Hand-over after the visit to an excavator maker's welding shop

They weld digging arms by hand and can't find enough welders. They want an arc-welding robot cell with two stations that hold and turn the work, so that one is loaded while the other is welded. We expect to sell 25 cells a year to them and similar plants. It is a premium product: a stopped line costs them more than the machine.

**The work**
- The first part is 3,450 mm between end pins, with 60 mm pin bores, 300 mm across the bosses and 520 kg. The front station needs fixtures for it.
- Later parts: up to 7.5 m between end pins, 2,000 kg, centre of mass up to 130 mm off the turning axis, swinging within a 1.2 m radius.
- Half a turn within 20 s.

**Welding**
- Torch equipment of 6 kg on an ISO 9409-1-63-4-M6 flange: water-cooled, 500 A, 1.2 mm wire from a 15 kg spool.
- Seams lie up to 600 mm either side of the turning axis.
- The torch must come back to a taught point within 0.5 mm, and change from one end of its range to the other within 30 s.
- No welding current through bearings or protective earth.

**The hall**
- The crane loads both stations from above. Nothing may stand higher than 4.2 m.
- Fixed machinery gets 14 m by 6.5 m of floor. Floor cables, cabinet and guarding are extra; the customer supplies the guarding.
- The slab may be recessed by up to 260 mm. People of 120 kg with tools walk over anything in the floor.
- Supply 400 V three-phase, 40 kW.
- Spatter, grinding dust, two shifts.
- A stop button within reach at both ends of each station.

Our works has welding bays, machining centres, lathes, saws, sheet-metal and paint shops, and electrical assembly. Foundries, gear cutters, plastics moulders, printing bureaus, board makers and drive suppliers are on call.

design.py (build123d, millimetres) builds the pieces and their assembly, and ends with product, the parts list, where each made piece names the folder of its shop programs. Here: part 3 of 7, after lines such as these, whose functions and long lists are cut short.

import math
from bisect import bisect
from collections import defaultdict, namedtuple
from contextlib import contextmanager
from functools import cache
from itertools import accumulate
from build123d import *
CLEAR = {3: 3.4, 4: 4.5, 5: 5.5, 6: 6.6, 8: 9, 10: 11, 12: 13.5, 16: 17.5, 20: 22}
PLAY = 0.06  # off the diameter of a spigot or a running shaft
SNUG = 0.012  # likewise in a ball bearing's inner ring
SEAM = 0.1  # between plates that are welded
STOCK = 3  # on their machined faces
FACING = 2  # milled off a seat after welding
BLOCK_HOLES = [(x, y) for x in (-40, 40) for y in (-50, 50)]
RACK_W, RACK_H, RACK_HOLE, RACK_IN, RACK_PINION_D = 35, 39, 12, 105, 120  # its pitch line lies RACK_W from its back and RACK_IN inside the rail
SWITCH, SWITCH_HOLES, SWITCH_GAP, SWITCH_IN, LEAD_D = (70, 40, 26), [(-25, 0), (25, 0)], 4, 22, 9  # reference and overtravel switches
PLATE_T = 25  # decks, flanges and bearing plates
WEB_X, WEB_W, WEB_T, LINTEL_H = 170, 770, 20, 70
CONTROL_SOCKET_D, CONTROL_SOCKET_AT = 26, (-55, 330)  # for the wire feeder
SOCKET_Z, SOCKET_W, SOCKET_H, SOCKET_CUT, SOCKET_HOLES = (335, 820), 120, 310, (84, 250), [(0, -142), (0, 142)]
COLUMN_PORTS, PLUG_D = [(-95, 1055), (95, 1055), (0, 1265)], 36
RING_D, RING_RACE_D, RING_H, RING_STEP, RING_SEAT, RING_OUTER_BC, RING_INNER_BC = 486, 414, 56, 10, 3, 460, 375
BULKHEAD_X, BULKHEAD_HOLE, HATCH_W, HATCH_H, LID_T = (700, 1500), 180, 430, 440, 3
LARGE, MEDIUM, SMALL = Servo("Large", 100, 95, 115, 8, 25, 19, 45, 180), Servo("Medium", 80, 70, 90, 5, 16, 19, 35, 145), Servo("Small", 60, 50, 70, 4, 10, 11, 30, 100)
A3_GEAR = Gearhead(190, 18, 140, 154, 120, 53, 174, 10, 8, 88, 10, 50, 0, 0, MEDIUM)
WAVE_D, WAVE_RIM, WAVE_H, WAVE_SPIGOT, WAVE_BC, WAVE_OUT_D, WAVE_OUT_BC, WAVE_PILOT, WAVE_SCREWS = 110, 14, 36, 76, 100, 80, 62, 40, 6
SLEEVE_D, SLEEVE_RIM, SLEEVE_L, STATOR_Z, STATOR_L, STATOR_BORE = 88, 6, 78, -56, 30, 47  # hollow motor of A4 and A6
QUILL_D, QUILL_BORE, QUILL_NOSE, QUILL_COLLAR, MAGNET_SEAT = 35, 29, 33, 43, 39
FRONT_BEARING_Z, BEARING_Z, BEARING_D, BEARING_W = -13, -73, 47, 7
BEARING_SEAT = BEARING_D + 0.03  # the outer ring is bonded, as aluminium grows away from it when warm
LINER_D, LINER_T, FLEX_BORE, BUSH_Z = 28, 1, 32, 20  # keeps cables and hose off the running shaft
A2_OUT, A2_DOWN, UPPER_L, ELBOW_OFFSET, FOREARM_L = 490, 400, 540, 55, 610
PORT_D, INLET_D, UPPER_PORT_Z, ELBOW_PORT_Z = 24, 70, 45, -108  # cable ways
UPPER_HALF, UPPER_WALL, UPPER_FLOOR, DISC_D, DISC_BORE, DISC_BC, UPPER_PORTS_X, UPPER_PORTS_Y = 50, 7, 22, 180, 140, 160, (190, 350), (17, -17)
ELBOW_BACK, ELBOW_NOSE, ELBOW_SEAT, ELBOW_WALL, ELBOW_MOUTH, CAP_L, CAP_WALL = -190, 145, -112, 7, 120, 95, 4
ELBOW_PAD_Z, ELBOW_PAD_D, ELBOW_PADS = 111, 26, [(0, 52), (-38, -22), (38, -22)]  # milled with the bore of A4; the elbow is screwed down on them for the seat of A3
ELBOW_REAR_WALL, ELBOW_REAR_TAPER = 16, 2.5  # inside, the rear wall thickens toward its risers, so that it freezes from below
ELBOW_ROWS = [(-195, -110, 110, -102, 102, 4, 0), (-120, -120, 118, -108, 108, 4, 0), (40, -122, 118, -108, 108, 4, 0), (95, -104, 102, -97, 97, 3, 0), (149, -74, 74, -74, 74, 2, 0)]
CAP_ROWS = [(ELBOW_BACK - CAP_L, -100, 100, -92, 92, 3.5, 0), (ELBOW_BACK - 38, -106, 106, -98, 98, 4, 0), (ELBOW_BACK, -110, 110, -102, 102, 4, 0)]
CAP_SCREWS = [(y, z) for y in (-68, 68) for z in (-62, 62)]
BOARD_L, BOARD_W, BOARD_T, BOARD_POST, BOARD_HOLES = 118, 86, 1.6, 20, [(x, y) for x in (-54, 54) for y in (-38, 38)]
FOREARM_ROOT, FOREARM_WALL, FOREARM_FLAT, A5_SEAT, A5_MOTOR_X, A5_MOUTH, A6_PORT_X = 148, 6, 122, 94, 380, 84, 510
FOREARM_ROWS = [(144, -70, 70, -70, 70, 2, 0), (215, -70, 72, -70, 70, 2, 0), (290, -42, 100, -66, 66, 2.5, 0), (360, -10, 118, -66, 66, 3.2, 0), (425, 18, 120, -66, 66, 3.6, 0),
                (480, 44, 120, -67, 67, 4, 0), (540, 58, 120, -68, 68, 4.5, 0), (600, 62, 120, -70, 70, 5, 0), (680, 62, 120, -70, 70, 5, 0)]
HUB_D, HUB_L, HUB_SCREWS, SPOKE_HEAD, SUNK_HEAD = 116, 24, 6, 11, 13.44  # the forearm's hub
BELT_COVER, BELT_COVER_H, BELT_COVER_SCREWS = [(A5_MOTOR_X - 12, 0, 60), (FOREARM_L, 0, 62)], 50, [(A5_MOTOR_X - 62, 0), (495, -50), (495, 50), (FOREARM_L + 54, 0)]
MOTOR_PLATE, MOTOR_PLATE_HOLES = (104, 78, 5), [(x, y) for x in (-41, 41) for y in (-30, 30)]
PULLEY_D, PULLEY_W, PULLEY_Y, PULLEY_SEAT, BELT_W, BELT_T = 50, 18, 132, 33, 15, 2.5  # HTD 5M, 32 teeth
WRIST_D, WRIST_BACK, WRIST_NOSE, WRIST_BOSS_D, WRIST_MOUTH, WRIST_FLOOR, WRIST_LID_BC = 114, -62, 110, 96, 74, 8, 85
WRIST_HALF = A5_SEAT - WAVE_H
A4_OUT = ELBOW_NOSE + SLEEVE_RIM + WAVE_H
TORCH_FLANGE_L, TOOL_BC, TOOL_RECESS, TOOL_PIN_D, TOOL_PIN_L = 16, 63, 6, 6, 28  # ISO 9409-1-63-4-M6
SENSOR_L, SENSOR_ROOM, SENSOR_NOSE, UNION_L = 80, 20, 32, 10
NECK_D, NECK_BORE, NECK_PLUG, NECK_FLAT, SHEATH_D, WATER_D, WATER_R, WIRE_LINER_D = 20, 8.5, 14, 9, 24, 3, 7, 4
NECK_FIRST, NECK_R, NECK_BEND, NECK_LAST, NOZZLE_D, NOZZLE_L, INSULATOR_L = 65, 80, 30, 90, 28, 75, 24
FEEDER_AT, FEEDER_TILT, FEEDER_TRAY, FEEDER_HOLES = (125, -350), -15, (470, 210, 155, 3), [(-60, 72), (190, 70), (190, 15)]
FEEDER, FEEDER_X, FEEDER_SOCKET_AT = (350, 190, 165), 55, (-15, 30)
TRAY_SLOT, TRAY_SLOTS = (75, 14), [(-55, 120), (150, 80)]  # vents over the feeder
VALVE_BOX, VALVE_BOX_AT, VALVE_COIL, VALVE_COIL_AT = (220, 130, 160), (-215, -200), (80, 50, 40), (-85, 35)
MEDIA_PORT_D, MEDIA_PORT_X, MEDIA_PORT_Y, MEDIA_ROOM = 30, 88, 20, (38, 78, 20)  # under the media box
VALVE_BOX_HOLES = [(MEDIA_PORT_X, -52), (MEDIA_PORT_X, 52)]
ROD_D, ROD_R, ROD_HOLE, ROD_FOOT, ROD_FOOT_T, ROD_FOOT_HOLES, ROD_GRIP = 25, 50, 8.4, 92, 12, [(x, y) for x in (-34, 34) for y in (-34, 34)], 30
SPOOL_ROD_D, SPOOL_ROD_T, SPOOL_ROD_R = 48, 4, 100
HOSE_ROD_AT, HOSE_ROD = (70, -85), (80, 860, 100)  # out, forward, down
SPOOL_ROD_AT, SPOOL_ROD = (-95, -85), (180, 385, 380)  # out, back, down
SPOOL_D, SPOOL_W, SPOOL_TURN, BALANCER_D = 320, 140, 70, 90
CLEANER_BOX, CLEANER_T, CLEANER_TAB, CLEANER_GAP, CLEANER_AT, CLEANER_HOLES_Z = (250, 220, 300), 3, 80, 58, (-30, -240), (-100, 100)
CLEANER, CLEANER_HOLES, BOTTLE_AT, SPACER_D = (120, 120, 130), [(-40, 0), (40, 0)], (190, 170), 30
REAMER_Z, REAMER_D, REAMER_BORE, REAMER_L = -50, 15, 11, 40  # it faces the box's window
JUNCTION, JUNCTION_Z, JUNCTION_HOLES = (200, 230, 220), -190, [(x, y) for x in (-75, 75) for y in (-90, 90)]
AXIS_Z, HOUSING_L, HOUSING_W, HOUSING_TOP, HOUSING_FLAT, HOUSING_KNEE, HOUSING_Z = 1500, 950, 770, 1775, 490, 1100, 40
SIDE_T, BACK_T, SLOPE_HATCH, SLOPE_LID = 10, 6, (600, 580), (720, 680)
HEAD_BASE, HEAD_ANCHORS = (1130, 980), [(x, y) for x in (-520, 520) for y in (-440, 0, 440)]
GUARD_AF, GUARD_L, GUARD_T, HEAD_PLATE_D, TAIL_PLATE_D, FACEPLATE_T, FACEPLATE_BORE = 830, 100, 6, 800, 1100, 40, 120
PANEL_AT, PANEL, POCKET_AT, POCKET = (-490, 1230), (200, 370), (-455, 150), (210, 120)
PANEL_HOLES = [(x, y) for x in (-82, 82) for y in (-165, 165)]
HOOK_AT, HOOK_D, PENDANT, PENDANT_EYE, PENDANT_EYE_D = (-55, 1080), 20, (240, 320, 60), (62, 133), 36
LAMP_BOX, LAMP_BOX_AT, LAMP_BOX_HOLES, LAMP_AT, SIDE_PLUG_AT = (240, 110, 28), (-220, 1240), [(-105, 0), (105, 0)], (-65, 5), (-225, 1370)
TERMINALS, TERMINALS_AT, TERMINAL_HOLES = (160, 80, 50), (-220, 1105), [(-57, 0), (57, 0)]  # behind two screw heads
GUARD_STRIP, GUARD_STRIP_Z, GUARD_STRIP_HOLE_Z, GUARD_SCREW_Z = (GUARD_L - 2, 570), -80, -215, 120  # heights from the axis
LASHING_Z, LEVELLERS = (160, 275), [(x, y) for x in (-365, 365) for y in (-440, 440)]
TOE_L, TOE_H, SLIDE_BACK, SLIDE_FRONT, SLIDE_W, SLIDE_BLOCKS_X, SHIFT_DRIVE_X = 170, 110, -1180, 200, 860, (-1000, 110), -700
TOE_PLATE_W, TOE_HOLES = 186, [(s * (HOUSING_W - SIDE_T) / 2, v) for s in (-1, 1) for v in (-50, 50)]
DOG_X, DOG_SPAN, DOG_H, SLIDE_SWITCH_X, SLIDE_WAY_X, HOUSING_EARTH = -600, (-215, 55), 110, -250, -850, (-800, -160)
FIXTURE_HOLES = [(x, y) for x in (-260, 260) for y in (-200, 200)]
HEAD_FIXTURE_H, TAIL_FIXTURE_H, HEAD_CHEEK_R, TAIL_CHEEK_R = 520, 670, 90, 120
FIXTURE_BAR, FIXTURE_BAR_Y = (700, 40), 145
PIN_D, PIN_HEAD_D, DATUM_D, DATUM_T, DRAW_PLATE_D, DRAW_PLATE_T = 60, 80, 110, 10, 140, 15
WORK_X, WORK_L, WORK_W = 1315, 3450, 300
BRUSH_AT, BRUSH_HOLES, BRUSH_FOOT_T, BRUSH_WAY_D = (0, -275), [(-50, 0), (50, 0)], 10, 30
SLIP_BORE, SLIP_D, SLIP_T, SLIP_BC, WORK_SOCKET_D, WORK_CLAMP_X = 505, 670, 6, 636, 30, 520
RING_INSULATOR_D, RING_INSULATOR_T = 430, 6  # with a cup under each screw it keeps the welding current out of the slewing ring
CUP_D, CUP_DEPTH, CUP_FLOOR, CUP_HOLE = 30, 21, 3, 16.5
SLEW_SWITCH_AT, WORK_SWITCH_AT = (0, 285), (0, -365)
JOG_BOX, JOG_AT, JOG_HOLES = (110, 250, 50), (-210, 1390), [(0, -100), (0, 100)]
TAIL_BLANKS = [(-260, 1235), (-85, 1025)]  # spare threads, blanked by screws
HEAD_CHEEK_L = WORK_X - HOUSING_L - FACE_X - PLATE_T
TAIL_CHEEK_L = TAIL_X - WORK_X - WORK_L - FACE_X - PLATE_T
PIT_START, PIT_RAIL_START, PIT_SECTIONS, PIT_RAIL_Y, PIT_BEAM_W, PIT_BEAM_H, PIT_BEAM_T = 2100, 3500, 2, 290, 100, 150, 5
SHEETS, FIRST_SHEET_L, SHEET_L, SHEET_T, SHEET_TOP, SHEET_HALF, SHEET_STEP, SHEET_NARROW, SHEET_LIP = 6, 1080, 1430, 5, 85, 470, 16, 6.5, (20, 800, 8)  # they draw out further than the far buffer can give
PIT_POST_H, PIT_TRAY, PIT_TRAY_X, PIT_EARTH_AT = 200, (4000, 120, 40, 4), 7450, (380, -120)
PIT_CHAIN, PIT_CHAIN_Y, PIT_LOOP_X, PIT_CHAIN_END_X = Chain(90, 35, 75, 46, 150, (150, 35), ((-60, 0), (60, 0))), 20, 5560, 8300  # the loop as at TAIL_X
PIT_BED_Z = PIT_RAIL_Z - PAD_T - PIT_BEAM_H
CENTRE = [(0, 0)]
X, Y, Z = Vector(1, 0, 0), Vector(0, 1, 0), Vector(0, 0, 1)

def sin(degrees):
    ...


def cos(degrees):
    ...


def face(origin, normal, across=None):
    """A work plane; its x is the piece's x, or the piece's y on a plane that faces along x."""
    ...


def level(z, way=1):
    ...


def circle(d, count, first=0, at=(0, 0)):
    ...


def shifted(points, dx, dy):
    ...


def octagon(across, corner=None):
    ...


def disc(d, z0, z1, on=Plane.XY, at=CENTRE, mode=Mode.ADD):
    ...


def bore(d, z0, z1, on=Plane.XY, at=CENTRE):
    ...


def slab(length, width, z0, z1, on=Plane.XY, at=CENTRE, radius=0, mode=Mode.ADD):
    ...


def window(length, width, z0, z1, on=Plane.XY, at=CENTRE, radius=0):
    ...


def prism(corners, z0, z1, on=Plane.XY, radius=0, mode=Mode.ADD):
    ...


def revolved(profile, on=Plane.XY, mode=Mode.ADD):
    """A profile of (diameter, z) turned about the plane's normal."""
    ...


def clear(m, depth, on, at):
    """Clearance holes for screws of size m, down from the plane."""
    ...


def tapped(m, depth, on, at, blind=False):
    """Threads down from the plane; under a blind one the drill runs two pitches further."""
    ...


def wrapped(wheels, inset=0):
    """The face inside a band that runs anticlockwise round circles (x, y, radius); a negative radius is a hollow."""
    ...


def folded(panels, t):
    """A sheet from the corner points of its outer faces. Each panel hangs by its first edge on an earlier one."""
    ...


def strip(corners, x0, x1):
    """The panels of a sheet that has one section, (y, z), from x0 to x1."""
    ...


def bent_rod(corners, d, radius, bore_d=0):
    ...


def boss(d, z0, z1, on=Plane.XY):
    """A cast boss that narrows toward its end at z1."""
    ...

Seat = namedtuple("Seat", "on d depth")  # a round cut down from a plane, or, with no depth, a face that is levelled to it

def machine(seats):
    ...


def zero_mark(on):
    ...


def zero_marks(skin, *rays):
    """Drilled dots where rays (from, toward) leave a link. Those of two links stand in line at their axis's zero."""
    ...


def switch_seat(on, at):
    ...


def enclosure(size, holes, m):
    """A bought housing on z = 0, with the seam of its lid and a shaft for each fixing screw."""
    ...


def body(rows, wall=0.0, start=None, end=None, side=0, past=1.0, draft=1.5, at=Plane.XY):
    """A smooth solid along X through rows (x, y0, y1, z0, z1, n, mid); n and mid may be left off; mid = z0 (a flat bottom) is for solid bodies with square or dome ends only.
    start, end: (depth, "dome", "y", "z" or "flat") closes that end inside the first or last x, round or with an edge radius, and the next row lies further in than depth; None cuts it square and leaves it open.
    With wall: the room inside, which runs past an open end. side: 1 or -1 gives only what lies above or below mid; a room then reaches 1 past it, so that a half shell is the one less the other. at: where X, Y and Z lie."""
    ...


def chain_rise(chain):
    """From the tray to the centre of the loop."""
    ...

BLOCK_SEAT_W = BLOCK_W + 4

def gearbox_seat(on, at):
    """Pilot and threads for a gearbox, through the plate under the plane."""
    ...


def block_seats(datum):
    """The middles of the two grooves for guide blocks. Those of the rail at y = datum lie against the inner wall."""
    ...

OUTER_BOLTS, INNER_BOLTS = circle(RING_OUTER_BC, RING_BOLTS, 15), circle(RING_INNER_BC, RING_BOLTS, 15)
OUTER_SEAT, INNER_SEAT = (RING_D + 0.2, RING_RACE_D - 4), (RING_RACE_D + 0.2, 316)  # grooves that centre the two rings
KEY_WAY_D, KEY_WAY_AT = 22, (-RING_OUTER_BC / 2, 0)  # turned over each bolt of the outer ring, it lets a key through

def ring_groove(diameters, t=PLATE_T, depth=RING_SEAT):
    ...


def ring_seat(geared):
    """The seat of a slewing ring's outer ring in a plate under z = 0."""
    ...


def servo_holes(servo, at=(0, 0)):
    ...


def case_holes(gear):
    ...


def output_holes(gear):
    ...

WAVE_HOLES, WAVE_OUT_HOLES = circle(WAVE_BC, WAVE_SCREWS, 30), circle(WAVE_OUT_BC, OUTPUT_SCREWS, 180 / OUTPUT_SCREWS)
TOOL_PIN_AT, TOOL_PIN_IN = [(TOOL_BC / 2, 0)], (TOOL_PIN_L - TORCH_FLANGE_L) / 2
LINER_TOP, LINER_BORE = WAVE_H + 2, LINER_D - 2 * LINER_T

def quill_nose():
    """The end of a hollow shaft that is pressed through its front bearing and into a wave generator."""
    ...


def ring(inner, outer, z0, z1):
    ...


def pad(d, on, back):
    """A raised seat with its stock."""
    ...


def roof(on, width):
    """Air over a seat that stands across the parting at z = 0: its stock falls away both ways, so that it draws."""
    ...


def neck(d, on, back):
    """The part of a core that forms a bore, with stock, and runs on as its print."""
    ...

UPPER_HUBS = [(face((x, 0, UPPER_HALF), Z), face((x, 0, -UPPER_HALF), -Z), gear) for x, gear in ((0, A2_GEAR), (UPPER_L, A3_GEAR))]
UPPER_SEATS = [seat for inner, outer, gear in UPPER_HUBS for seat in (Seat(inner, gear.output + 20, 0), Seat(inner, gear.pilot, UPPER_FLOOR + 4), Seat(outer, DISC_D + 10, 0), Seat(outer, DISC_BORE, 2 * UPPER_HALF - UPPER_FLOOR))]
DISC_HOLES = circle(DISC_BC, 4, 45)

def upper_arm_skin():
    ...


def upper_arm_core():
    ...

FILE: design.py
@cache
def make_upper_arm():
    with BuildPart() as arm:
        add(upper_arm_skin() - upper_arm_core())
        machine(UPPER_SEATS)
        for inner, outer, gear in UPPER_HUBS:
            clear(gear.out_screw, UPPER_FLOOR, inner, output_holes(gear))
            tapped(5, 10, outer, DISC_HOLES, blind=True)
        bore(PORT_D, 25, UPPER_HALF, at=[(x, y) for x in UPPER_PORTS_X for y in UPPER_PORTS_Y])
        zero_marks(upper_arm_skin(), *[((x, 0, 20), -Y) for x in (0, UPPER_L)])
    return arm.part


@cache
def make_joint_cap():
    with BuildPart() as cap:
        revolved([(0, 0), (DISC_BORE - 8, 0), (DISC_BORE - 8, -4), (DISC_BORE - 0.6, -4), (DISC_BORE - 0.6, 0), (DISC_D - 2, 0), (DISC_D - 2, 3), (DISC_D - 4, 4), (DISC_BORE, 4), (DISC_BORE - 40, 8), (0, 8)])
        clear(5, 4, level(4), DISC_HOLES)
    return cap.part


A3_AT = (0, -ELBOW_OFFSET)
ELBOW_SIDE, ELBOW_FRONT, ELBOW_REAR = face((*A3_AT, ELBOW_SEAT), -Z), face((ELBOW_NOSE, 0, 0), X), face((ELBOW_BACK, 0, 0), -X)
ELBOW_FLANK = face((*A3_AT, ELBOW_PAD_Z), Z)
ELBOW_SEATS = [Seat(ELBOW_SIDE, A3_GEAR.flange + 16, 0), Seat(ELBOW_SIDE, A3_GEAR.spigot, 24), Seat(ELBOW_FRONT, 170, 0), Seat(ELBOW_FRONT, SLEEVE_D, 20), Seat(ELBOW_REAR, 290, 0), Seat(ELBOW_REAR, ELBOW_MOUTH, ELBOW_REAR_WALL + 5),
               Seat(ELBOW_FLANK, A3_GEAR.spigot, 0)]
ELBOW_PORTS = [(-140, -17), (-140, 17)]


def elbow_barrel(wall):
    d = A3_GEAR.flange + 12 - 2 * wall
    with BuildPart() as barrel:
        revolved([(0, ELBOW_SEAT - STOCK + wall), (d - 6, ELBOW_SEAT - STOCK + wall), (d, 0), (d - 8, 28), (d - 50, 62 - wall), (0, 62 - wall)], face((*A3_AT, 0), Z, Y))
    return barrel.part


def between(x0, x1):
    return Solid.make_box(x1 - x0, 1000, 1000, Plane((x0, -500, -500)))


@cache
def elbow_skin():
    skin = body(ELBOW_ROWS) + elbow_barrel(0) - roof(ELBOW_FRONT, 150) - roof(ELBOW_REAR, 200)
    return skin.fuse(*[pad(ELBOW_PAD_D, face(ELBOW_FLANK.from_local_coords(at), Z), 22) for at in ELBOW_PADS])


@cache
def elbow_core():
    rear_wall = Pos(ELBOW_BACK + ELBOW_REAR_WALL, 0, 0) * Rot(0, -ELBOW_REAR_TAPER, 0) * between(-100, 0)
    room = (body(ELBOW_ROWS, ELBOW_WALL) & (between(ELBOW_BACK, ELBOW_NOSE - 17) - rear_wall)) + elbow_barrel(ELBOW_WALL)
    return (room - boss(A3_GEAR.flange + 10, -21, 0, ELBOW_SIDE)).fuse(neck(A3_GEAR.spigot, ELBOW_SIDE, 28), neck(SLEEVE_D, ELBOW_FRONT, 24), neck(ELBOW_MOUTH, ELBOW_REAR, ELBOW_REAR_WALL + 8))


@cache
def make_elbow():
    with BuildPart() as elbow:
        add(elbow_skin() - elbow_core())
        machine(ELBOW_SEATS)
        tapped(A3_GEAR.screw, 21, ELBOW_SIDE, case_holes(A3_GEAR))
        tapped(5, 17, ELBOW_FRONT, WAVE_HOLES)
        tapped(5, ELBOW_REAR_WALL + 4, ELBOW_REAR, CAP_SCREWS)
        tapped(8, 25, ELBOW_FLANK, ELBOW_PADS)
        tapped(3, 8, ELBOW_REAR, BOARD_HOLES, blind=True)
        bore(PORT_D, ELBOW_SEAT, ELBOW_SEAT + 25, at=ELBOW_PORTS)
        zero_marks(elbow_skin(), ((*A3_AT, ELBOW_SEAT + 10), -Y), ((ELBOW_NOSE - 8, 0, 0), Z))
    return elbow.part


@cache
def make_elbow_cap():
    ends = dict(start=(45, "flat"))
    skin = body(CAP_ROWS, **ends)
    with BuildPart() as cap:
        add(skin - body(CAP_ROWS, CAP_WALL, **ends))
        add([Solid.make_cylinder(9, CAP_L, ELBOW_REAR.shift_origin(ELBOW_REAR.from_local_coords(p))) & body(CAP_ROWS, CAP_WALL / 2, past=0, **ends) for p in CAP_SCREWS])
        clear(5, 6, ELBOW_REAR.offset(6), CAP_SCREWS)
        bore(11, 6, CAP_L, ELBOW_REAR, CAP_SCREWS)
    return cap.part


@cache
def make_sensor_board():
    with BuildPart() as board:
        slab(BOARD_L, BOARD_W, 0, BOARD_T)
        bore(3.2, 0, BOARD_T, at=BOARD_HOLES)
    return board.part


@cache
def make_board_post():
    with BuildPart() as post:
        prism(circle(6.3, 6), 0, BOARD_POST)
        disc(3, -6, 0)
        tapped(3, 9, level(BOARD_POST), CENTRE)
    return post.part


# The forearm lies along A4, and swings out toward +y to carry the wrist from one side

HUB_SPOKES = [Plane(Rot(30 + 360 * k / HUB_SCREWS, 0, 0) * face((A4_OUT + HUB_L / 2, HUB_D / 2, 0), Y).location) for k in range(HUB_SCREWS)]
FOREARM_END, FOREARM_SIDE, FOREARM_INNER = face((FOREARM_ROOT, 0, 0), -X), face((0, FOREARM_FLAT, 0), Y), face((FOREARM_L, WRIST_HALF, 0), -Y)
A5_FACE, A5_MOTOR_FACE = face((FOREARM_L, A5_SEAT, 0), -Y), face((A5_MOTOR_X, FOREARM_FLAT, 0), Y)
FOREARM_SEATS = [Seat(FOREARM_END, 160, 0), Seat(FOREARM_END, HUB_D, A4_OUT + HUB_L - FOREARM_ROOT), Seat(face(((A5_MOTOR_X + FOREARM_L) / 2, FOREARM_FLAT, 0), Y), 410, 0), Seat(A5_MOTOR_FACE, A5_MOUTH, 16),
                 Seat(FOREARM_INNER, WAVE_D + 4, WAVE_H), Seat(A5_FACE, WAVE_SPIGOT, FOREARM_FLAT - A5_SEAT + 1)]


def belt_pad(inset, y0, y1):
    return Solid.extrude(FOREARM_SIDE.offset(y0 - FOREARM_FLAT) * wrapped(BELT_COVER, inset), Y * (y1 - y0))


@cache
def forearm_skin():
    return body(FOREARM_ROWS, end=(70, "y")) + (belt_pad(0, 85, FOREARM_FLAT + 2 * STOCK) - roof(A5_MOTOR_FACE, 130)) - roof(FOREARM_END, 140)


@cache
def forearm_core():
    room = body(FOREARM_ROWS, FOREARM_WALL, end=(70, "y")) & between(A4_OUT + HUB_L + 10, FOREARM_L - 75)
    return (room - belt_pad(-3, FOREARM_FLAT - 14, FOREARM_FLAT + STOCK)).fuse(neck(HUB_D - 6, FOREARM_END, 80), neck(A5_MOUTH, A5_MOTOR_FACE, 22))


@cache
def forearm_hub_core():
    with BuildPart() as core:
        revolved([(0, -60), (WAVE_SPIGOT - 2 * STOCK, -60), (WAVE_SPIGOT - 2 * STOCK, STOCK), (WAVE_D - 2, STOCK), (WAVE_D - 2, 65), (0, 65)], A5_FACE)
    return core.part


@cache
def make_forearm():
    with BuildPart() as forearm:
        add(forearm_skin() - forearm_core() - forearm_hub_core())
        machine(FOREARM_SEATS)
        for spoke in HUB_SPOKES:
            revolved([(0, -2), (CLEAR[6], -2), (CLEAR[6], SPOKE_HEAD - (SUNK_HEAD - CLEAR[6]) / 2), (SUNK_HEAD + 10, SPOKE_HEAD + 5), (0, SPOKE_HEAD + 5)], spoke, Mode.SUBTRACT)
        tapped(5, 12, A5_FACE, WAVE_HOLES, blind=True)
        tapped(4, 9, A5_MOTOR_FACE, MOTOR_PLATE_HOLES, blind=True)
        tapped(4, 9, FOREARM_SIDE, BELT_COVER_SCREWS, blind=True)
        bore(18, -16, 0, FOREARM_SIDE, [(A6_PORT_X, 0)])  # the cables of A6
        zero_marks(forearm_skin(), ((FOREARM_ROOT + 8, 0, 0), Z), ((FOREARM_L, WRIST_HALF + 20, 0), Z))
    return forearm.part


HUB_PROFILE = [(WAVE_PILOT, 0), (HUB_D - PLAY, 0), (HUB_D - PLAY, HUB_L - 1), (HUB_D - 2, HUB_L), (80, HUB_L), (80, 10), (LINER_BORE, 10), (LINER_BORE, 4), (WAVE_PILOT, 4)]


@cache
def make_forearm_hub():
    with BuildPart() as hub:
        revolved(HUB_PROFILE)
        clear(5, 10, level(10), WAVE_OUT_HOLES)
        for spoke in HUB_SPOKES:
            tapped(6, 12, Plane(face((A4_OUT, 0, 0), X).location.inverse() * spoke.location), CENTRE, blind=True)
    return hub.part


@cache
def make_motor_plate():
    length, width, t = MOTOR_PLATE
    with BuildPart() as plate:
        slab(length, width, 0, t, radius=5)
        bore(SMALL.spigot + 0.2, 0, t)
        tapped(SMALL.screw, t, level(t), servo_holes(SMALL))
        with BuildSketch():
            with Locations(*MOTOR_PLATE_HOLES):
                SlotOverall(CLEAR[4] + 4, CLEAR[4] + 0.5)  # to tension the belt
        extrude(amount=t, mode=Mode.SUBTRACT)
    return plate.part


A5_PULLEY_Z = A5_SEAT - PULLEY_Y
A5_BEARING_Z, CARRIER_Z, A5_END = A5_PULLEY_Z + 3, A5_SEAT - FOREARM_FLAT, A5_PULLEY_Z - PULLEY_W
SHORT_LINER = LINER_TOP - A5_END + 2
A5_SHAFT_PROFILE = [*quill_nose(), (MAGNET_SEAT, A5_BEARING_Z + BEARING_W), (QUILL_D + SNUG, A5_BEARING_Z + BEARING_W), (QUILL_D + SNUG, A5_PULLEY_Z + 0.5), (QUILL_D - 0.6, A5_PULLEY_Z),
                    (PULLEY_SEAT, A5_PULLEY_Z), (PULLEY_SEAT, A5_END + 0.5), (PULLEY_SEAT - 1, A5_END), (QUILL_BORE, A5_END)]
CARRIER_PROFILE = [(BEARING_SEAT + 1, -5), (WAVE_SPIGOT - 1, -5), (WAVE_SPIGOT - PLAY, -5.5), (WAVE_SPIGOT - PLAY, CARRIER_Z), (WAVE_SPIGOT + 8, CARRIER_Z), (WAVE_SPIGOT + 8, A5_BEARING_Z - 2),
                   (BEARING_D - 4, A5_BEARING_Z - 2), (BEARING_D - 4, A5_BEARING_Z), (BEARING_SEAT, A5_BEARING_Z), (BEARING_SEAT, -5.5)]


@cache
def make_bearing_carrier():
    with BuildPart() as carrier:  # its two bearings take the belt's pull
        revolved(CARRIER_PROFILE)
    return carrier.part


@cache
def make_a5_shaft():
    with BuildPart() as shaft:
        revolved(A5_SHAFT_PROFILE)
    return shaft.part


@cache
def make_pulley(hole):
    with BuildPart() as pulley:  # drawn to the tips of its teeth, without the slit of its hub
        revolved([(hole, 0), (PULLEY_D + 6, 0), (PULLEY_D + 6, 1), (PULLEY_D, 1), (PULLEY_D, PULLEY_W - 1), (PULLEY_D + 6, PULLEY_W - 1), (PULLEY_D + 6, PULLEY_W), (hole, PULLEY_W)])
    return pulley.part


@cache
def make_belt():
    span = FOREARM_L - A5_MOTOR_X
    with BuildPart() as belt:
        with BuildSketch(level((PULLEY_W - BELT_W) / 2)):
            with Locations((span / 2, 0)):
                SlotCenterToCenter(span, PULLEY_D + 2 * BELT_T)
                SlotCenterToCenter(span, PULLEY_D, mode=Mode.SUBTRACT)
        extrude(amount=BELT_W)
    return belt.part


@cache
def make_belt_cover():
    with BuildPart() as cover:
        extrude(wrapped(BELT_COVER, 0.5), BELT_COVER_H, dir=Z, taper=6)
        fillet(cover.edges().group_by(Axis.Z)[-1], 14)
        with BuildPart(mode=Mode.SUBTRACT) as room:
            extrude(wrapped(BELT_COVER, 3.5), BELT_COVER_H - 3, dir=Z, taper=6)
            fillet(room.edges().group_by(Axis.Z)[-1], 11)
        disc(14, 0, BELT_COVER_H - 9, at=BELT_COVER_SCREWS)
        clear(4, 5, level(5), BELT_COVER_SCREWS)
        bore(9, 5, BELT_COVER_H, at=BELT_COVER_SCREWS)
    return cover.part


# The wrist lies along A6, and A5 runs along its y

WRIST_FRONT, WRIST_REAR, WRIST_PAD, WRIST_LID = face((WRIST_NOSE, 0, 0), X), face((WRIST_BACK, 0, 0), -X), face((0, WRIST_HALF, 0), Y), face((0, -WRIST_HALF, 0), -Y)

WRIST_SEATS = [Seat(WRIST_FRONT, 150, 0), Seat(WRIST_FRONT, SLEEVE_D, SLEEVE_L + 10), Seat(WRIST_REAR, 150, 0), Seat(WRIST_REAR, SLEEVE_D + 1, WRIST_NOSE - WRIST_BACK - SLEEVE_L - 9),
               Seat(WRIST_PAD, 130, 0), Seat(WRIST_PAD, WAVE_PILOT, WRIST_FLOOR + 1), Seat(WRIST_LID, 130, 0), Seat(WRIST_LID, WRIST_MOUTH, 2 * WRIST_HALF - WRIST_FLOOR)]
WRIST_LID_HOLES, WRIST_CAP_HOLES = circle(WRIST_LID_BC, 4, 45), circle(WAVE_BC, 4, 45)


@cache
def wrist_skin():
    with BuildPart() as skin:
        disc(WRIST_D, WRIST_BACK - STOCK - 1, WRIST_NOSE + STOCK + 1, Plane.YZ)
        add([roof(end, WRIST_D) for end in (WRIST_FRONT, WRIST_REAR)], mode=Mode.SUBTRACT)
        add([pad(WRIST_BOSS_D - 4, end, 50) for end in (WRIST_PAD, WRIST_LID)])
    return skin.part


@cache
def wrist_core():
    with BuildPart() as core:
        disc(SLEEVE_D - 2 * STOCK, WRIST_BACK - 30, WRIST_NOSE + 30, Plane.YZ)
        add(neck(WRIST_MOUTH, WRIST_LID, 45))
    return core.part


@cache
def make_wrist():
    with BuildPart() as wrist:
        add(wrist_skin() - wrist_core())
        machine(WRIST_SEATS)
        clear(5, WRIST_FLOOR, WRIST_PAD, WAVE_OUT_HOLES)
        tapped(5, 12, WRIST_FRONT, WAVE_HOLES, blind=True)
        tapped(4, 8, WRIST_REAR, WRIST_CAP_HOLES, blind=True)
        tapped(4, 8, WRIST_LID, WRIST_LID_HOLES, blind=True)
        zero_mark(face((0, WRIST_HALF - WRIST_FLOOR, WRIST_BOSS_D / 2 - 2), Z))
        zero_mark(face((WRIST_NOSE - 22, 0, -WRIST_D / 2), -Z))
    return wrist.part


@cache
def make_wrist_lid():
    with BuildPart() as lid:
        disc(WRIST_BOSS_D, 0, LID_T)
        clear(4, LID_T, level(LID_T), WRIST_LID_HOLES)
    return lid.part


WRIST_CAP_H = 18
WRIST_CAP_PROFILE = [(QUILL_BORE + 2, 0), (WRIST_D, 0), (WRIST_D, 4), (WRIST_D - 2, 5), (86, 5), (44, WRIST_CAP_H), (QUILL_BORE + 4, WRIST_CAP_H), (QUILL_BORE + 2, WRIST_CAP_H - 1)]


@cache
def make_wrist_cap():
    with BuildPart() as cap:
        revolved(WRIST_CAP_PROFILE)
        clear(4, 5, level(5), WRIST_CAP_HOLES)
    return cap.part


# Torch

SENSOR_HOLES, WATER_WAYS = circle(TOOL_BC, 4, 45), [(0, -WATER_R), (0, WATER_R)]
TORCH_FLANGE_PROFILE = [(WAVE_PILOT, 0), (WAVE_OUT_D, 0), (WAVE_OUT_D, TORCH_FLANGE_L - 0.5), (WAVE_OUT_D - 1, TORCH_FLANGE_L), (WAVE_PILOT, TORCH_FLANGE_L), (WAVE_PILOT, TORCH_FLANGE_L - TOOL_RECESS),
                        (FLEX_BORE, TORCH_FLANGE_L - TOOL_RECESS), (FLEX_BORE, 4), (WAVE_PILOT, 4)]
NOZZLE_SEAT = 4 - NECK_PLUG
NOZZLE_END, TIP_SEAT = NOZZLE_SEAT + NOZZLE_L, 22


@cache
def make_torch_flange():
    with BuildPart() as flange:  # ISO 9409-1-63-4-M6; one pin clocks reducer, flange and tool
        revolved(TORCH_FLANGE_PROFILE)
        clear(5, TORCH_FLANGE_L, level(TORCH_FLANGE_L), WAVE_OUT_HOLES)
        bore(10, TORCH_FLANGE_L - 6, TORCH_FLANGE_L, at=WAVE_OUT_HOLES)
        tapped(6, TORCH_FLANGE_L, level(TORCH_FLANGE_L), SENSOR_HOLES)
        bore(TOOL_PIN_D, 0, TORCH_FLANGE_L, at=TOOL_PIN_AT)
        zero_mark(face((WAVE_OUT_D / 2, 0, TORCH_FLANGE_L / 2), X))
    return flange.part


@cache
def make_shock_sensor():
    pilot, floor = WAVE_PILOT - PLAY, SENSOR_L - NECK_PLUG
    with BuildPart() as sensor:
        revolved([(FLEX_BORE, -5), (pilot - 1, -5), (pilot, -4.5), (pilot, 0), (WAVE_OUT_D, 0), (WAVE_OUT_D, 8), (50, 8), (50, 45), (42, 50), (48, 54), (40, 59), (44, 63), (SENSOR_NOSE, 67), (SENSOR_NOSE, SENSOR_L),
                  (NECK_D + PLAY, SENSOR_L), (NECK_D + PLAY, floor), (NECK_BORE, floor), (NECK_BORE, SENSOR_ROOM), (FLEX_BORE, SENSOR_ROOM)])
        slab(4, 10, floor, SENSOR_L, at=[(NECK_FLAT + PLAY / 2 + 2, 0)])  # keys the neck
        bore(WATER_D, SENSOR_ROOM, floor, at=WATER_WAYS)
        clear(6, 8, level(8), SENSOR_HOLES)
        bore(TOOL_PIN_D + 2 * SNUG, 0, 8, at=TOOL_PIN_AT)
    return sensor.part


def neck_path(start=0, beyond=0):
    return [(0, 0, start), (0, 0, NECK_FIRST), ((NECK_LAST + beyond) * sin(NECK_BEND), 0, NECK_FIRST + (NECK_LAST + beyond) * cos(NECK_BEND))]


NECK_END = Plane(neck_path()[2], x_dir=(cos(NECK_BEND), 0, -sin(NECK_BEND)), z_dir=(sin(NECK_BEND), 0, cos(NECK_BEND)))


@cache
def make_torch_neck():
    with BuildPart() as tube:  # the water runs down one side, round the tip's seat and back up the other
        bent_rod(neck_path(), NECK_D, NECK_R, NECK_BORE)
        with BuildPart(mode=Mode.SUBTRACT):
            for _, side in WATER_WAYS:
                bent_rod([(x, side, z) for x, _, z in neck_path(-1, -17)], WATER_D, NECK_R)
        revolved([(2 * WATER_R + s * (WATER_D + 0.5), z) for s, z in ((-1, -20), (1, -20), (1, -14), (-1, -14))], NECK_END, Mode.SUBTRACT)
        window(4, NECK_D, 0, NECK_PLUG, at=[(NECK_FLAT + 2, 0)])
        tapped(12, 12, NECK_END, CENTRE)
    return tube.part


@cache
def make_neck_sheath():
    with BuildPart() as sheath:  # insulates the live neck
        bent_rod(neck_path(NECK_PLUG, -NECK_PLUG), SHEATH_D, NECK_R, NECK_D)
        ring(NECK_D, SENSOR_NOSE - 3, NECK_PLUG, NECK_PLUG + 4)
    return sheath.part


@cache
def make_union_nut():
    with BuildPart() as nut:
        ring(SENSOR_NOSE, SENSOR_NOSE + 8, NECK_PLUG - UNION_L, NECK_PLUG + 4)
        ring(SHEATH_D + 0.4, SENSOR_NOSE + 8, NECK_PLUG + 4, NECK_PLUG + 8)
    return nut.part


@cache
def make_wire_liner():
    with BuildPart() as liner:  # from the hose's conduit into the contact tip
        bent_rod(neck_path(SENSOR_ROOM + NECK_PLUG - SENSOR_L, TIP_SEAT), WIRE_LINER_D, NECK_R, 1.6)
    return liner.part


@cache
def make_nozzle_insulator():
    with BuildPart() as bush:
        ring(NECK_D, NOZZLE_D, -NECK_PLUG, NOZZLE_SEAT)
        ring(NECK_D, SHEATH_D, NOZZLE_SEAT, INSULATOR_L - NECK_PLUG)
    return bush.part


@cache
def make_gas_nozzle():
    with BuildPart() as nozzle:
        revolved([(SHEATH_D, NOZZLE_SEAT), (NOZZLE_D, NOZZLE_SEAT), (NOZZLE_D, NOZZLE_END - 30), (20, NOZZLE_END), (16, NOZZLE_END), (SHEATH_D, NOZZLE_END - 30)])
    return nozzle.part


@cache
def make_contact_tip():
    with BuildPart() as tip:  # with its gas diffuser
        revolved([(1.4, NOZZLE_END - 2), (5, NOZZLE_END - 2), (10, NOZZLE_END - 12), (10, TIP_SEAT + 2), (14, TIP_SEAT - 2), (14, 0), (12, 0), (12, -10), (NECK_BORE, -10), (NECK_BORE, TIP_SEAT - 6),
                  (WIRE_LINER_D, TIP_SEAT - 4), (WIRE_LINER_D, TIP_SEAT), (1.4, TIP_SEAT + 1)])
        bore(2.5, -8, 8, face((0, 0, 13), X))
    return tip.part


@cache
def make_hose_cuff():
    with BuildPart() as cuff:  # the hose's outer sleeve ends here, and its lines run on through A6
        revolved([(LINER_BORE, -12), (QUILL_BORE + 1, -12), (QUILL_BORE + 2.4, -10), (QUILL_BORE + 2.4, 0), (44, 0), (40, 24), (34, 24), (34, 4), (LINER_BORE, 4)])
    return cuff.part


# Welding gear on the shoulder and the base


@cache
def make_feeder_tray():
    length, width, depth, t = FEEDER_TRAY
    with BuildPart() as tray:
        folded(strip([(-width / 2, depth), (-width / 2, 0), (width / 2, 0), (width / 2, depth)], -length / 2, length / 2), t)
        clear(8, t, level(t), FEEDER_HOLES)
        window(*TRAY_SLOT, 0, t, face((0, width / 2, 0), -Y), TRAY_SLOTS, radius=5)
    return tray.part


@cache
def make_wire_feeder():
    length, _, height = FEEDER
    with BuildPart() as feeder:
        enclosure(FEEDER, shifted(FEEDER_HOLES, -FEEDER_X, 0), 8)
        disc(44, 0, 30, face((length / 2, -30, height - 50), X))  # torch connector
        disc(24, 0, 20, face((-length / 2, 0, height - 50), -X))  # wire inlet
        disc(CONTROL_SOCKET_D, 0, 20, face((-length / 2, *FEEDER_SOCKET_AT), -X))  # supply and control
        slab(120, 120, height, height + 4, at=[(-100, -20)], radius=6)
        disc(26, height, height + 20, at=[(-100, -20)])  # inching knob
    return feeder.part


@cache
def make_media_box():
    with BuildPart() as box:
        enclosure(VALVE_BOX, VALVE_BOX_HOLES, 8)
        window(*MEDIA_ROOM[:2], 0, MEDIA_ROOM[2], at=[(MEDIA_PORT_X, 0)], radius=15)  # its terminals and couplings
    return box.part


@cache
def make_valve_coil():
    with BuildPart() as coil:
        slab(*VALVE_COIL[:2], 0, VALVE_COIL[2], face((VALVE_COIL_AT[0], VALVE_BOX[1] / 2, VALVE_COIL_AT[1]), Y), radius=6)
    return coil.part


@cache
def make_rod_foot():
    with BuildPart() as foot:
        slab(ROD_FOOT, ROD_FOOT, 0, ROD_FOOT_T, radius=8)
        clear(8, ROD_FOOT_T, level(ROD_FOOT_T), ROD_FOOT_HOLES)
    return foot.part


def rod_path(out, along, down):
    return [(0, 0, 0), (0, 0, out), (along, 0, out), (along, -down, out)]


HOSE_ROD_PATH, SPOOL_ROD_PATH = rod_path(*HOSE_ROD), rod_path(SPOOL_ROD[0], -SPOOL_ROD[1], SPOOL_ROD[2])
HOSE_ROD_END, SPOOL_ROD_END = (face(path[-1], Y).location * Rot(0, 0, turn) for path, turn in ((HOSE_ROD_PATH, 0), (SPOOL_ROD_PATH, SPOOL_TURN - 90)))


def rod_screw(d):
    """A cross screw carries what hangs on a rod."""
    return face((0, -d / 2 - 10, ROD_GRIP / 2), -Y)


def rod_nut(d):
    return rod_screw(d).offset(-d - 10)


@cache
def make_hose_rod():
    with BuildPart() as rod:
        bent_rod(HOSE_ROD_PATH, ROD_D, ROD_R)
        bore(ROD_HOLE, -ROD_D - 20, 0, Plane(HOSE_ROD_END * rod_screw(ROD_D).location))
    return rod.part


@cache
def make_spool_rod():
    with BuildPart() as rod:
        bent_rod(SPOOL_ROD_PATH, SPOOL_ROD_D, SPOOL_ROD_R, SPOOL_ROD_D - 2 * SPOOL_ROD_T)
        bore(ROD_HOLE, -SPOOL_ROD_D - 20, 0, Plane(SPOOL_ROD_END * rod_screw(SPOOL_ROD_D).location))
    return rod.part


HOLDER_AT = Vector(70, 0, -110)


def rod_socket(d):
    slab(d + 20, d + 20, -15, ROD_GRIP, radius=8)
    bore(d + 0.4, 0, ROD_GRIP)
    clear(8, 12, rod_screw(d), CENTRE)
    tapped(8, 12, rod_nut(d).offset(2), CENTRE)


@cache
def make_spring_balancer():
    with BuildPart() as balancer:
        disc(BALANCER_D, -25, 25, face((0, 0, -BALANCER_D / 2 - 5), Y))
        rod_socket(ROD_D)
    return balancer.part


@cache
def make_hose_holder():
    with BuildPart() as holder:
        disc(64, -25, 25, face(HOLDER_AT, X))
        slab(HOLDER_AT.X, 12, HOLDER_AT.Z + 20, -BALANCER_D / 2 - 5, at=[(HOLDER_AT.X / 2, 0)])
        bore(38, -HOLDER_AT.X - 5, 25, face(HOLDER_AT, X))
        bore(BALANCER_D, -25, 25, face((0, 0, -BALANCER_D / 2 - 5), Y))
    return holder.part


@cache
def make_wire_spool():
    with BuildPart() as spool:  # a 300 spool in its dust case
        disc(SPOOL_D, -SPOOL_W / 2, SPOOL_W / 2, face((0, 0, -SPOOL_D / 2 - 5), X))
        fillet(spool.edges().filter_by(GeomType.CIRCLE), 18)
        disc(70, -SPOOL_W / 2 - 8, SPOOL_W / 2 + 8, face((0, 0, -SPOOL_D / 2 - 5), X))
        rod_socket(SPOOL_ROD_D)
    return spool.part


@cache
def make_cleaner_front():
    depth, width, height = CLEANER_BOX
    with BuildPart() as sheet:
        folded([[(*a, -height / 2), (*a, height / 2), (*b, height / 2), (*b, -height / 2)] for a, b in (((-CLEANER_TAB, 0), (depth, 0)), ((depth, 0), (depth, width)))], CLEANER_T)
        front = face((depth, width / 2, 0), X)
        window(150, 100, -CLEANER_T, 0, front, [(0, REAMER_Z)], radius=10)
        window(56, 160, -CLEANER_T, 0, front, [(-15, 20)], radius=20)
        clear(8, CLEANER_T, face((0, CLEANER_T, 0), Y), [(-CLEANER_TAB / 2, z) for z in CLEANER_HOLES_Z])
    return sheet.part


CLEANER_FLOOR = face((CLEANER_BOX[0] / 2, CLEANER_BOX[1] / 2, -CLEANER_BOX[2] / 2 + CLEANER_T), Z)


@cache
def make_cleaner_hood():
    depth, width, height = CLEANER_BOX
    with BuildPart() as hood:
        edge = CLEANER_T + SEAM
        folded(strip([(edge, height / 2), (width, height / 2), (width, -height / 2), (edge, -height / 2)], 0, depth - edge), CLEANER_T)
        prism(circle(12, 4, 0, (depth - edge, edge)), -height, height, mode=Mode.SUBTRACT)  # clears the front's bend
        clear(6, CLEANER_T, CLEANER_FLOOR, CLEANER_HOLES)
        bore(30, height / 2 - CLEANER_T, height / 2, at=[BOTTLE_AT])
    return hood.part


@cache
def make_cleaner_spacer():
    with BuildPart() as spacer:
        ring(CLEAR[8], SPACER_D, 0, CLEANER_GAP)
    return spacer.part


@cache
def make_torch_cleaner():
    spindle = face((CLEANER[0] / 2, 0, REAMER_Z - CLEANER_FLOOR.origin.Z), X)
    with BuildPart() as cleaner:
        slab(*CLEANER[:2], 0, CLEANER[2], radius=10)
        tapped(6, 12, level(0, -1), CLEANER_HOLES)
        disc(REAMER_D, 0, REAMER_L, spindle)  # it goes into the nozzle and over the contact tip
        bore(REAMER_BORE, 0, REAMER_L, spindle)
    return cleaner.part


@cache
def make_spray_bottle():
    with BuildPart() as bottle:
        revolved([(0, -20), (29.8, -20), (29.8, 0), (70, 0), (70, 45), (56, 55), (0, 55)])
    return bottle.part


@cache
def make_junction_box():
    with BuildPart() as box:
        enclosure(JUNCTION, JUNCTION_HOLES, 6)
        window(JUNCTION[0] - 80, JUNCTION[1] - 20, 3, JUNCTION[2] - 25)
        window(90, 80, 0, 3, radius=15)
    return box.part


# Positioners

SLOPE_ANGLE = math.degrees(math.atan2(HOUSING_TOP - HOUSING_KNEE, HOUSING_L - HOUSING_FLAT))
SLOPE = Plane((0, -(HOUSING_L + HOUSING_FLAT) / 2, (HOUSING_TOP + HOUSING_KNEE) / 2), x_dir=X, z_dir=(0, -sin(SLOPE_ANGLE), cos(SLOPE_ANGLE)))
SLOPE_HOLES = [(s * (SLOPE_LID[1] / 2 - 22), y) for s in (-1, 1) for y in (25 - SLOPE_LID[0] / 2, 0, SLOPE_LID[0] / 2 - 25)]
INLET = face((0, -HOUSING_L, HOUSING_Z + 110), -Y)
SIDE_BACK = [(-HOUSING_FLAT, HOUSING_TOP), (-HOUSING_L, HOUSING_KNEE)]


def headstock_side():
    prism([(-PLATE_T, HOUSING_Z), (-PLATE_T, HOUSING_TOP), *SIDE_BACK, (-HOUSING_L, HOUSING_Z)], 0, SIDE_T)
    window(*POCKET, 0, SIDE_T, at=[POCKET_AT], radius=10)


@cache
def make_headstock_near_side():
    with BuildPart() as side:
        headstock_side()
        window(SOCKET_CUT[0] + 50, SOCKET_CUT[1] + 60, 0, SIDE_T, at=[PANEL_AT], radius=10)
        tapped(6, SIDE_T, level(SIDE_T), shifted(PANEL_HOLES, *PANEL_AT))
        tapped(8, SIDE_T, level(SIDE_T), [HOOK_AT])
        tapped(6, SIDE_T, level(SIDE_T), shifted(LAMP_BOX_HOLES, *LAMP_BOX_AT))
        bore(22, 0, SIDE_T, at=[LAMP_BOX_AT])  # cable way
        bore(PLUG_D, 0, SIDE_T, at=[SIDE_PLUG_AT])
        clear(8, SIDE_T, level(SIDE_T), shifted(TERMINAL_HOLES, *TERMINALS_AT))
    return side.part


@cache
def make_headstock_far_side():
    with BuildPart() as side:
        headstock_side()
    return side.part


TOE_ANGLE, TOE_MID = math.degrees(math.atan2(TOE_H - 12, TOE_L)), HOUSING_Z + (TOE_H + 12) / 2
TOES = [Plane((x + s * TOE_L / 2, 0, TOE_MID), x_dir=Y, z_dir=(s * sin(TOE_ANGLE), 0, cos(TOE_ANGLE))) for x, s in ((0, 1), (-HOUSING_L, -1))]


@cache
def make_toe_plate():
    with BuildPart() as plate:
        slab(HOUSING_W + 10, TOE_PLATE_W, 0, LID_T, radius=3)
        clear(5, LID_T, level(LID_T), TOE_HOLES)
    return plate.part


@cache
def make_tailstock_side():
    with BuildPart() as side:
        prism([(TOE_L, HOUSING_Z), (TOE_L, HOUSING_Z + 12), (0, HOUSING_Z + TOE_H), (0, HOUSING_TOP), *SIDE_BACK, (-HOUSING_L, HOUSING_Z + TOE_H), (-HOUSING_L - TOE_L, HOUSING_Z + 12), (-HOUSING_L - TOE_L, HOUSING_Z)], 0, SIDE_T)
        tapped(6, SIDE_T, level(SIDE_T), shifted(JOG_HOLES, *JOG_AT))
        tapped(8, SIDE_T, level(SIDE_T), TAIL_BLANKS)
        bore(22, 0, SIDE_T, at=[JOG_AT])  # cable way
        for toe in TOES:
            edge = Plane((toe.origin.X, TOE_MID, SIDE_T / 2), x_dir=Z, z_dir=(toe.z_dir.X, toe.z_dir.Z, 0))
            tapped(5, 12, edge, [(0, v) for _, v in TOE_HOLES[:2]], blind=True)
    return side.part


@cache
def make_housing_back(inlet):
    w = HOUSING_W / 2 - SIDE_T - SEAM
    with BuildPart() as back:
        folded(strip([(-PLATE_T - SEAM, HOUSING_TOP), *SIDE_BACK, (-HOUSING_L, HOUSING_Z)], -w, w), BACK_T)
        window(SLOPE_HATCH[1], SLOPE_HATCH[0], -BACK_T, 0, SLOPE, radius=30)
        tapped(6, BACK_T, SLOPE, SLOPE_HOLES)
        if inlet:
            bore(INLET_D, -BACK_T, 0, INLET)  # cable way
    return back.part


@cache
def make_housing_lid():
    with BuildPart() as lid:
        slab(SLOPE_LID[1], SLOPE_LID[0], 0, LID_T, radius=12)
        clear(6, LID_T, level(LID_T), SLOPE_HOLES)
    return lid.part


@cache
def make_headstock_front():
    w, low = HOUSING_W / 2, HOUSING_Z - AXIS_Z
    corners = octagon(GUARD_AF + 16)
    waist = -corners[0][1] - (corners[0][0] - w)
    with BuildPart() as front:
        prism([(w, low), (w, waist), corners[7], *corners[:5], (-w, waist), (-w, low)], -PLATE_T, 0)
        ring_seat(True)
        tapped(8, PLATE_T, level(0), shifted(BRUSH_HOLES, *BRUSH_AT))
        bore(BRUSH_WAY_D, -PLATE_T, 0, at=[BRUSH_AT])
        switch_seat(level(0), WORK_SWITCH_AT)
        tapped(12, 26, face((-w, -AXIS_Z, -PLATE_T / 2), -X), [(z, 0) for z in LASHING_Z], blind=True)  # for lashing eyes; screws blank them in use
    return front.part


@cache
def make_tailstock_front():
    with BuildPart() as front:
        slab(HOUSING_W - 2 * SIDE_T, HOUSING_TOP - HOUSING_Z, -PLATE_T, 0, at=[(0, (HOUSING_TOP + HOUSING_Z) / 2 - AXIS_Z)])
        ring_seat(False)
    return front.part


@cache
def make_gear_guard():
    plan = [(GUARD_AF / 2, SEAM / 2), *octagon(GUARD_AF)[:4], (-GUARD_AF / 2, SEAM / 2)]
    with BuildPart() as guard:
        folded([[(*a, 0), (*a, GUARD_L), (*b, GUARD_L), (*b, 0)] for a, b in zip(plan, plan[1:])], GUARD_T)
        for s in (-1, 1):
            tapped(6, GUARD_T, face((s * GUARD_AF / 2, GUARD_SCREW_Z, GUARD_L / 2), s * X), CENTRE)
    return guard.part


GUARD_STRIP_HOLES = [(0, -GUARD_SCREW_Z), (0, GUARD_SCREW_Z)]


@cache
def make_guard_strip():
    with BuildPart() as cover:
        slab(*GUARD_STRIP, 0, LID_T, at=[(0, GUARD_STRIP_Z)], radius=5)
        bore(PLUG_D, 0, LID_T, at=[(0, GUARD_STRIP_HOLE_Z)])
        clear(6, LID_T, level(LID_T), GUARD_STRIP_HOLES)
    return cover.part


@cache
def make_headstock_base():
    with BuildPart() as base:
        slab(*HEAD_BASE, 0, HOUSING_Z, radius=15)
        clear(20, HOUSING_Z, level(HOUSING_Z), HEAD_ANCHORS)
        tapped(16, HOUSING_Z, level(HOUSING_Z), LEVELLERS)
        tapped(8, 16, level(HOUSING_Z), shifted([HOUSING_EARTH], HOUSING_L / 2, 0), blind=True)
    return base.part


SLIDE_BLOCKS = [(x, y) for y in (PIT_RAIL_Y, -PIT_RAIL_Y) for x in SLIDE_BLOCKS_X]
SHIFT_PINION_AT = (SHIFT_DRIVE_X, PIT_RAIL_Y - RACK_IN - RACK_PINION_D / 2)
SHEET_BAR, SHEET_BAR_X, SHEET_BAR_HOLES = (20, 420, SHEET_TOP - SHEET_T - HOUSING_Z), SLIDE_FRONT - 16, [(0, -180), (0, 180)]
PIT_WALL_Y = PIT_RAIL_Y - PIT_BEAM_W / 2
SLIDE_SWITCH_AT, SLIDE_WAY_AT = (SLIDE_SWITCH_X, SWITCH_IN - PIT_WALL_Y), (SLIDE_WAY_X, -PIT_CHAIN_Y)
SLIDE_TOOLING = [(x, y) for x in (-900, -80) for y in (-150, 150)]  # they hold the slide on the mill
BELLOWS_HOLES = [(-25, y) for y in (-400, 0, 400)]
PIT_CHAIN_Z = PIT_BED_Z + PIT_TRAY[3] + chain_rise(PIT_CHAIN)


@cache
def make_tailstock_slide():
    with BuildPart() as slide:
        slab(SLIDE_FRONT - SLIDE_BACK, SLIDE_W, -PLATE_T, 0, at=[((SLIDE_FRONT + SLIDE_BACK) / 2, 0)], radius=15)
        clear(12, PLATE_T, level(0), [p for at in SLIDE_BLOCKS for p in shifted(BLOCK_HOLES, *at)])
        window(-4 * SLIDE_BACK, BLOCK_SEAT_W, -PLATE_T, FACING - PLATE_T, at=[(0, y) for y in block_seats(PIT_RAIL_Y)])
        gearbox_seat(level(0), SHIFT_PINION_AT)
        switch_seat(level(0), SLIDE_SWITCH_AT)
        bore(INLET_D, -PLATE_T, 0, at=[SLIDE_WAY_AT])
        tapped(6, PLATE_T, level(0), [(SLIDE_BACK - x, y) for x, y in BELLOWS_HOLES])
        tapped(8, PLATE_T, level(0), [HOUSING_EARTH])
        clear(6, PLATE_T, level(0), SLIDE_TOOLING)
    return slide.part


@cache
def make_stop_dog():
    top, inlet = HOUSING_Z - PLATE_T, (-PIT_CHAIN_Y, PIT_CHAIN_Z + PIT_CHAIN.radius)
    with BuildPart() as dog:  # it hangs across the slide, meets the buffers and draws the cable chain
        slab(DOG_SPAN[1] - DOG_SPAN[0], DOG_H, -PLATE_T / 2, PLATE_T / 2, at=[(sum(DOG_SPAN) / 2, top - DOG_H / 2)])
        window(PIT_CHAIN.width - 24, PIT_CHAIN.height - 5, -PLATE_T, PLATE_T, at=[inlet], radius=8)
        tapped(8, PLATE_T, level(PLATE_T / 2), shifted(PIT_CHAIN.holes, *inlet))
    return dog.part


@cache
def make_cover_bar():
    with BuildPart() as bar:
        slab(*SHEET_BAR[:2], 0, SHEET_BAR[2])
        tapped(6, 14, level(SHEET_BAR[2]), SHEET_BAR_HOLES, blind=True)
    return bar.part


INSULATOR_SEAT = (RING_INSULATOR_D + 0.2, INNER_SEAT[1] - 2)


@cache
def make_ring_insulator():
    with BuildPart() as insulator:  # its rim centres the inner ring
        ring(INNER_SEAT[1], RING_INSULATOR_D, -RING_INSULATOR_T, 0)
        bore(INNER_SEAT[0], -RING_SEAT, 0)
        bore(CUP_HOLE, -RING_INSULATOR_T, 0, at=INNER_BOLTS)
    return insulator.part


@cache
def make_insulating_cup():
    end, rim = CUP_DEPTH + RING_SEAT + 1 - FACEPLATE_T, CUP_DEPTH - 1
    with BuildPart() as cup:  # its sleeve reaches into the ring insulator
        revolved([(12.5, end), (CUP_HOLE - 0.5, end), (CUP_HOLE - 0.5, 0), (CUP_D - 1, 0), (CUP_D - 1, rim), (CUP_D - 4, rim), (CUP_D - 4, CUP_FLOOR), (12.5, CUP_FLOOR)])
    return cup.part


def faceplate(d):
    disc(d, -FACEPLATE_T, 0)
    ring_groove(INSULATOR_SEAT, FACEPLATE_T, RING_INSULATOR_T)
    bore(FACEPLATE_BORE, -FACEPLATE_T, 0)
    bore(CUP_HOLE, -FACEPLATE_T, 0, at=INNER_BOLTS)
    bore(CUP_D, -FACEPLATE_T, CUP_DEPTH - FACEPLATE_T, at=INNER_BOLTS)
    tapped(16, FACEPLATE_T, level(0), FIXTURE_HOLES)
    bore(KEY_WAY_D, -FACEPLATE_T, 0, at=[KEY_WAY_AT])


SLIP_HOLES, WORK_SOCKET_AT = circle(SLIP_BC, 6), circle(SLIP_BC, 1, 15)


@cache
def make_headstock_faceplate():
    with BuildPart() as plate:  # drawn with its back up
        faceplate(HEAD_PLATE_D)
        tapped(8, FACEPLATE_T, level(0), SLIP_HOLES)
        bore(WORK_SOCKET_D + 20, -FACEPLATE_T, 0, at=[(x, -y) for x, y in WORK_SOCKET_AT])
    return plate.part


@cache
def make_slip_ring():
    with BuildPart() as track:  # bare copper; the brush runs inside the circle of its screws
        ring(SLIP_BORE, SLIP_D, -SLIP_T, 0)
        clear(8, SLIP_T, level(0), SLIP_HOLES)
        clear(12, SLIP_T, level(0), WORK_SOCKET_AT)
    return track.part


WORK_SOCKET_L, WORK_CLAMP_D, WORK_CLAMP_H = FACEPLATE_T + PLATE_T + 15, 90, 45


@cache
def make_work_socket():
    with BuildPart() as socket:  # it stands on the slip ring and reaches through faceplate and fixture
        disc(WORK_SOCKET_D, 0, WORK_SOCKET_L)
        tapped(12, 24, level(0, -1), CENTRE)
    return socket.part


@cache
def make_work_clamp():
    with BuildPart() as clamp:
        disc(WORK_CLAMP_D, 0, WORK_CLAMP_H - 25)
        disc(WORK_SOCKET_D, 0, WORK_CLAMP_H)
    return clamp.part


@cache
def make_tailstock_faceplate():
    with BuildPart() as plate:
        faceplate(TAIL_PLATE_D)
    return plate.part


def fixture_plate(d, height):
    disc(d, 0, PLATE_T)
    slab(d, height, 0, PLATE_T, mode=Mode.INTERSECT)
    clear(16, PLATE_T, level(PLATE_T), FIXTURE_HOLES)


@cache
def make_head_fixture():
    with BuildPart() as plate:
        fixture_plate(HEAD_PLATE_D, HEAD_FIXTURE_H)
        bore(WORK_SOCKET_D + 20, 0, PLATE_T, at=WORK_SOCKET_AT)
    return plate.part


@cache
def make_tail_fixture():
    with BuildPart() as plate:
        fixture_plate(TAIL_PLATE_D, TAIL_FIXTURE_H)
    return plate.part


@cache
def make_fixture_bar():
    with BuildPart() as bar:
        slab(*FIXTURE_BAR, 0, PLATE_T)
    return bar.part


DRAW_HOLES = circle(DRAW_PLATE_D - 24, 4, 45)


def cheek(length, radius):
    """It stands on y = 0, with its pin at y = length."""
    slab(2 * radius, length, -PLATE_T / 2, PLATE_T / 2, at=[(0, length / 2)])
    disc(2 * radius, -PLATE_T / 2, PLATE_T / 2, at=[(0, length)])
    bore(PIN_HEAD_D, -PLATE_T, PLATE_T, at=[(0, length)])
    tapped(8, PLATE_T, level(PLATE_T / 2), shifted(DRAW_HOLES, 0, length))


@cache
def make_head_cheek():
    with BuildPart() as plate:
        cheek(HEAD_CHEEK_L, HEAD_CHEEK_R)
    return plate.part


@cache
def make_tail_cheek():
    with BuildPart() as plate:
        cheek(TAIL_CHEEK_L, TAIL_CHEEK_R)
    return plate.part


@cache
def make_cheek_rib():
    with BuildPart() as rib:
        prism([(15, 0), (130, 0), (130, 20), (20, 150), (0, 150), (0, 15)], -WEB_T / 2, WEB_T / 2)
    return rib.part


# A screw draws each pin in until its shoulder clamps the work against the datum bush. z = 0 is the work's datum side
CHEEK_IN = WORK_W / 2 + DATUM_T
DRAW_FACE = level(-DATUM_T - PLATE_T - DRAW_PLATE_T, -1)
PIN_TIP, PIN_END = 5 - DATUM_T - PLATE_T, WORK_W + DATUM_T + PLATE_T + 25
PIN_PROFILE = [(0, PIN_TIP), (PIN_D - 4, PIN_TIP), (PIN_D - PLAY, PIN_TIP + 4), (PIN_D - PLAY, WORK_W), (PIN_HEAD_D - 2, WORK_W), (PIN_HEAD_D - PLAY, WORK_W + 2), (PIN_HEAD_D - PLAY, PIN_END - 1), (PIN_HEAD_D - 2, PIN_END), (0, PIN_END)]
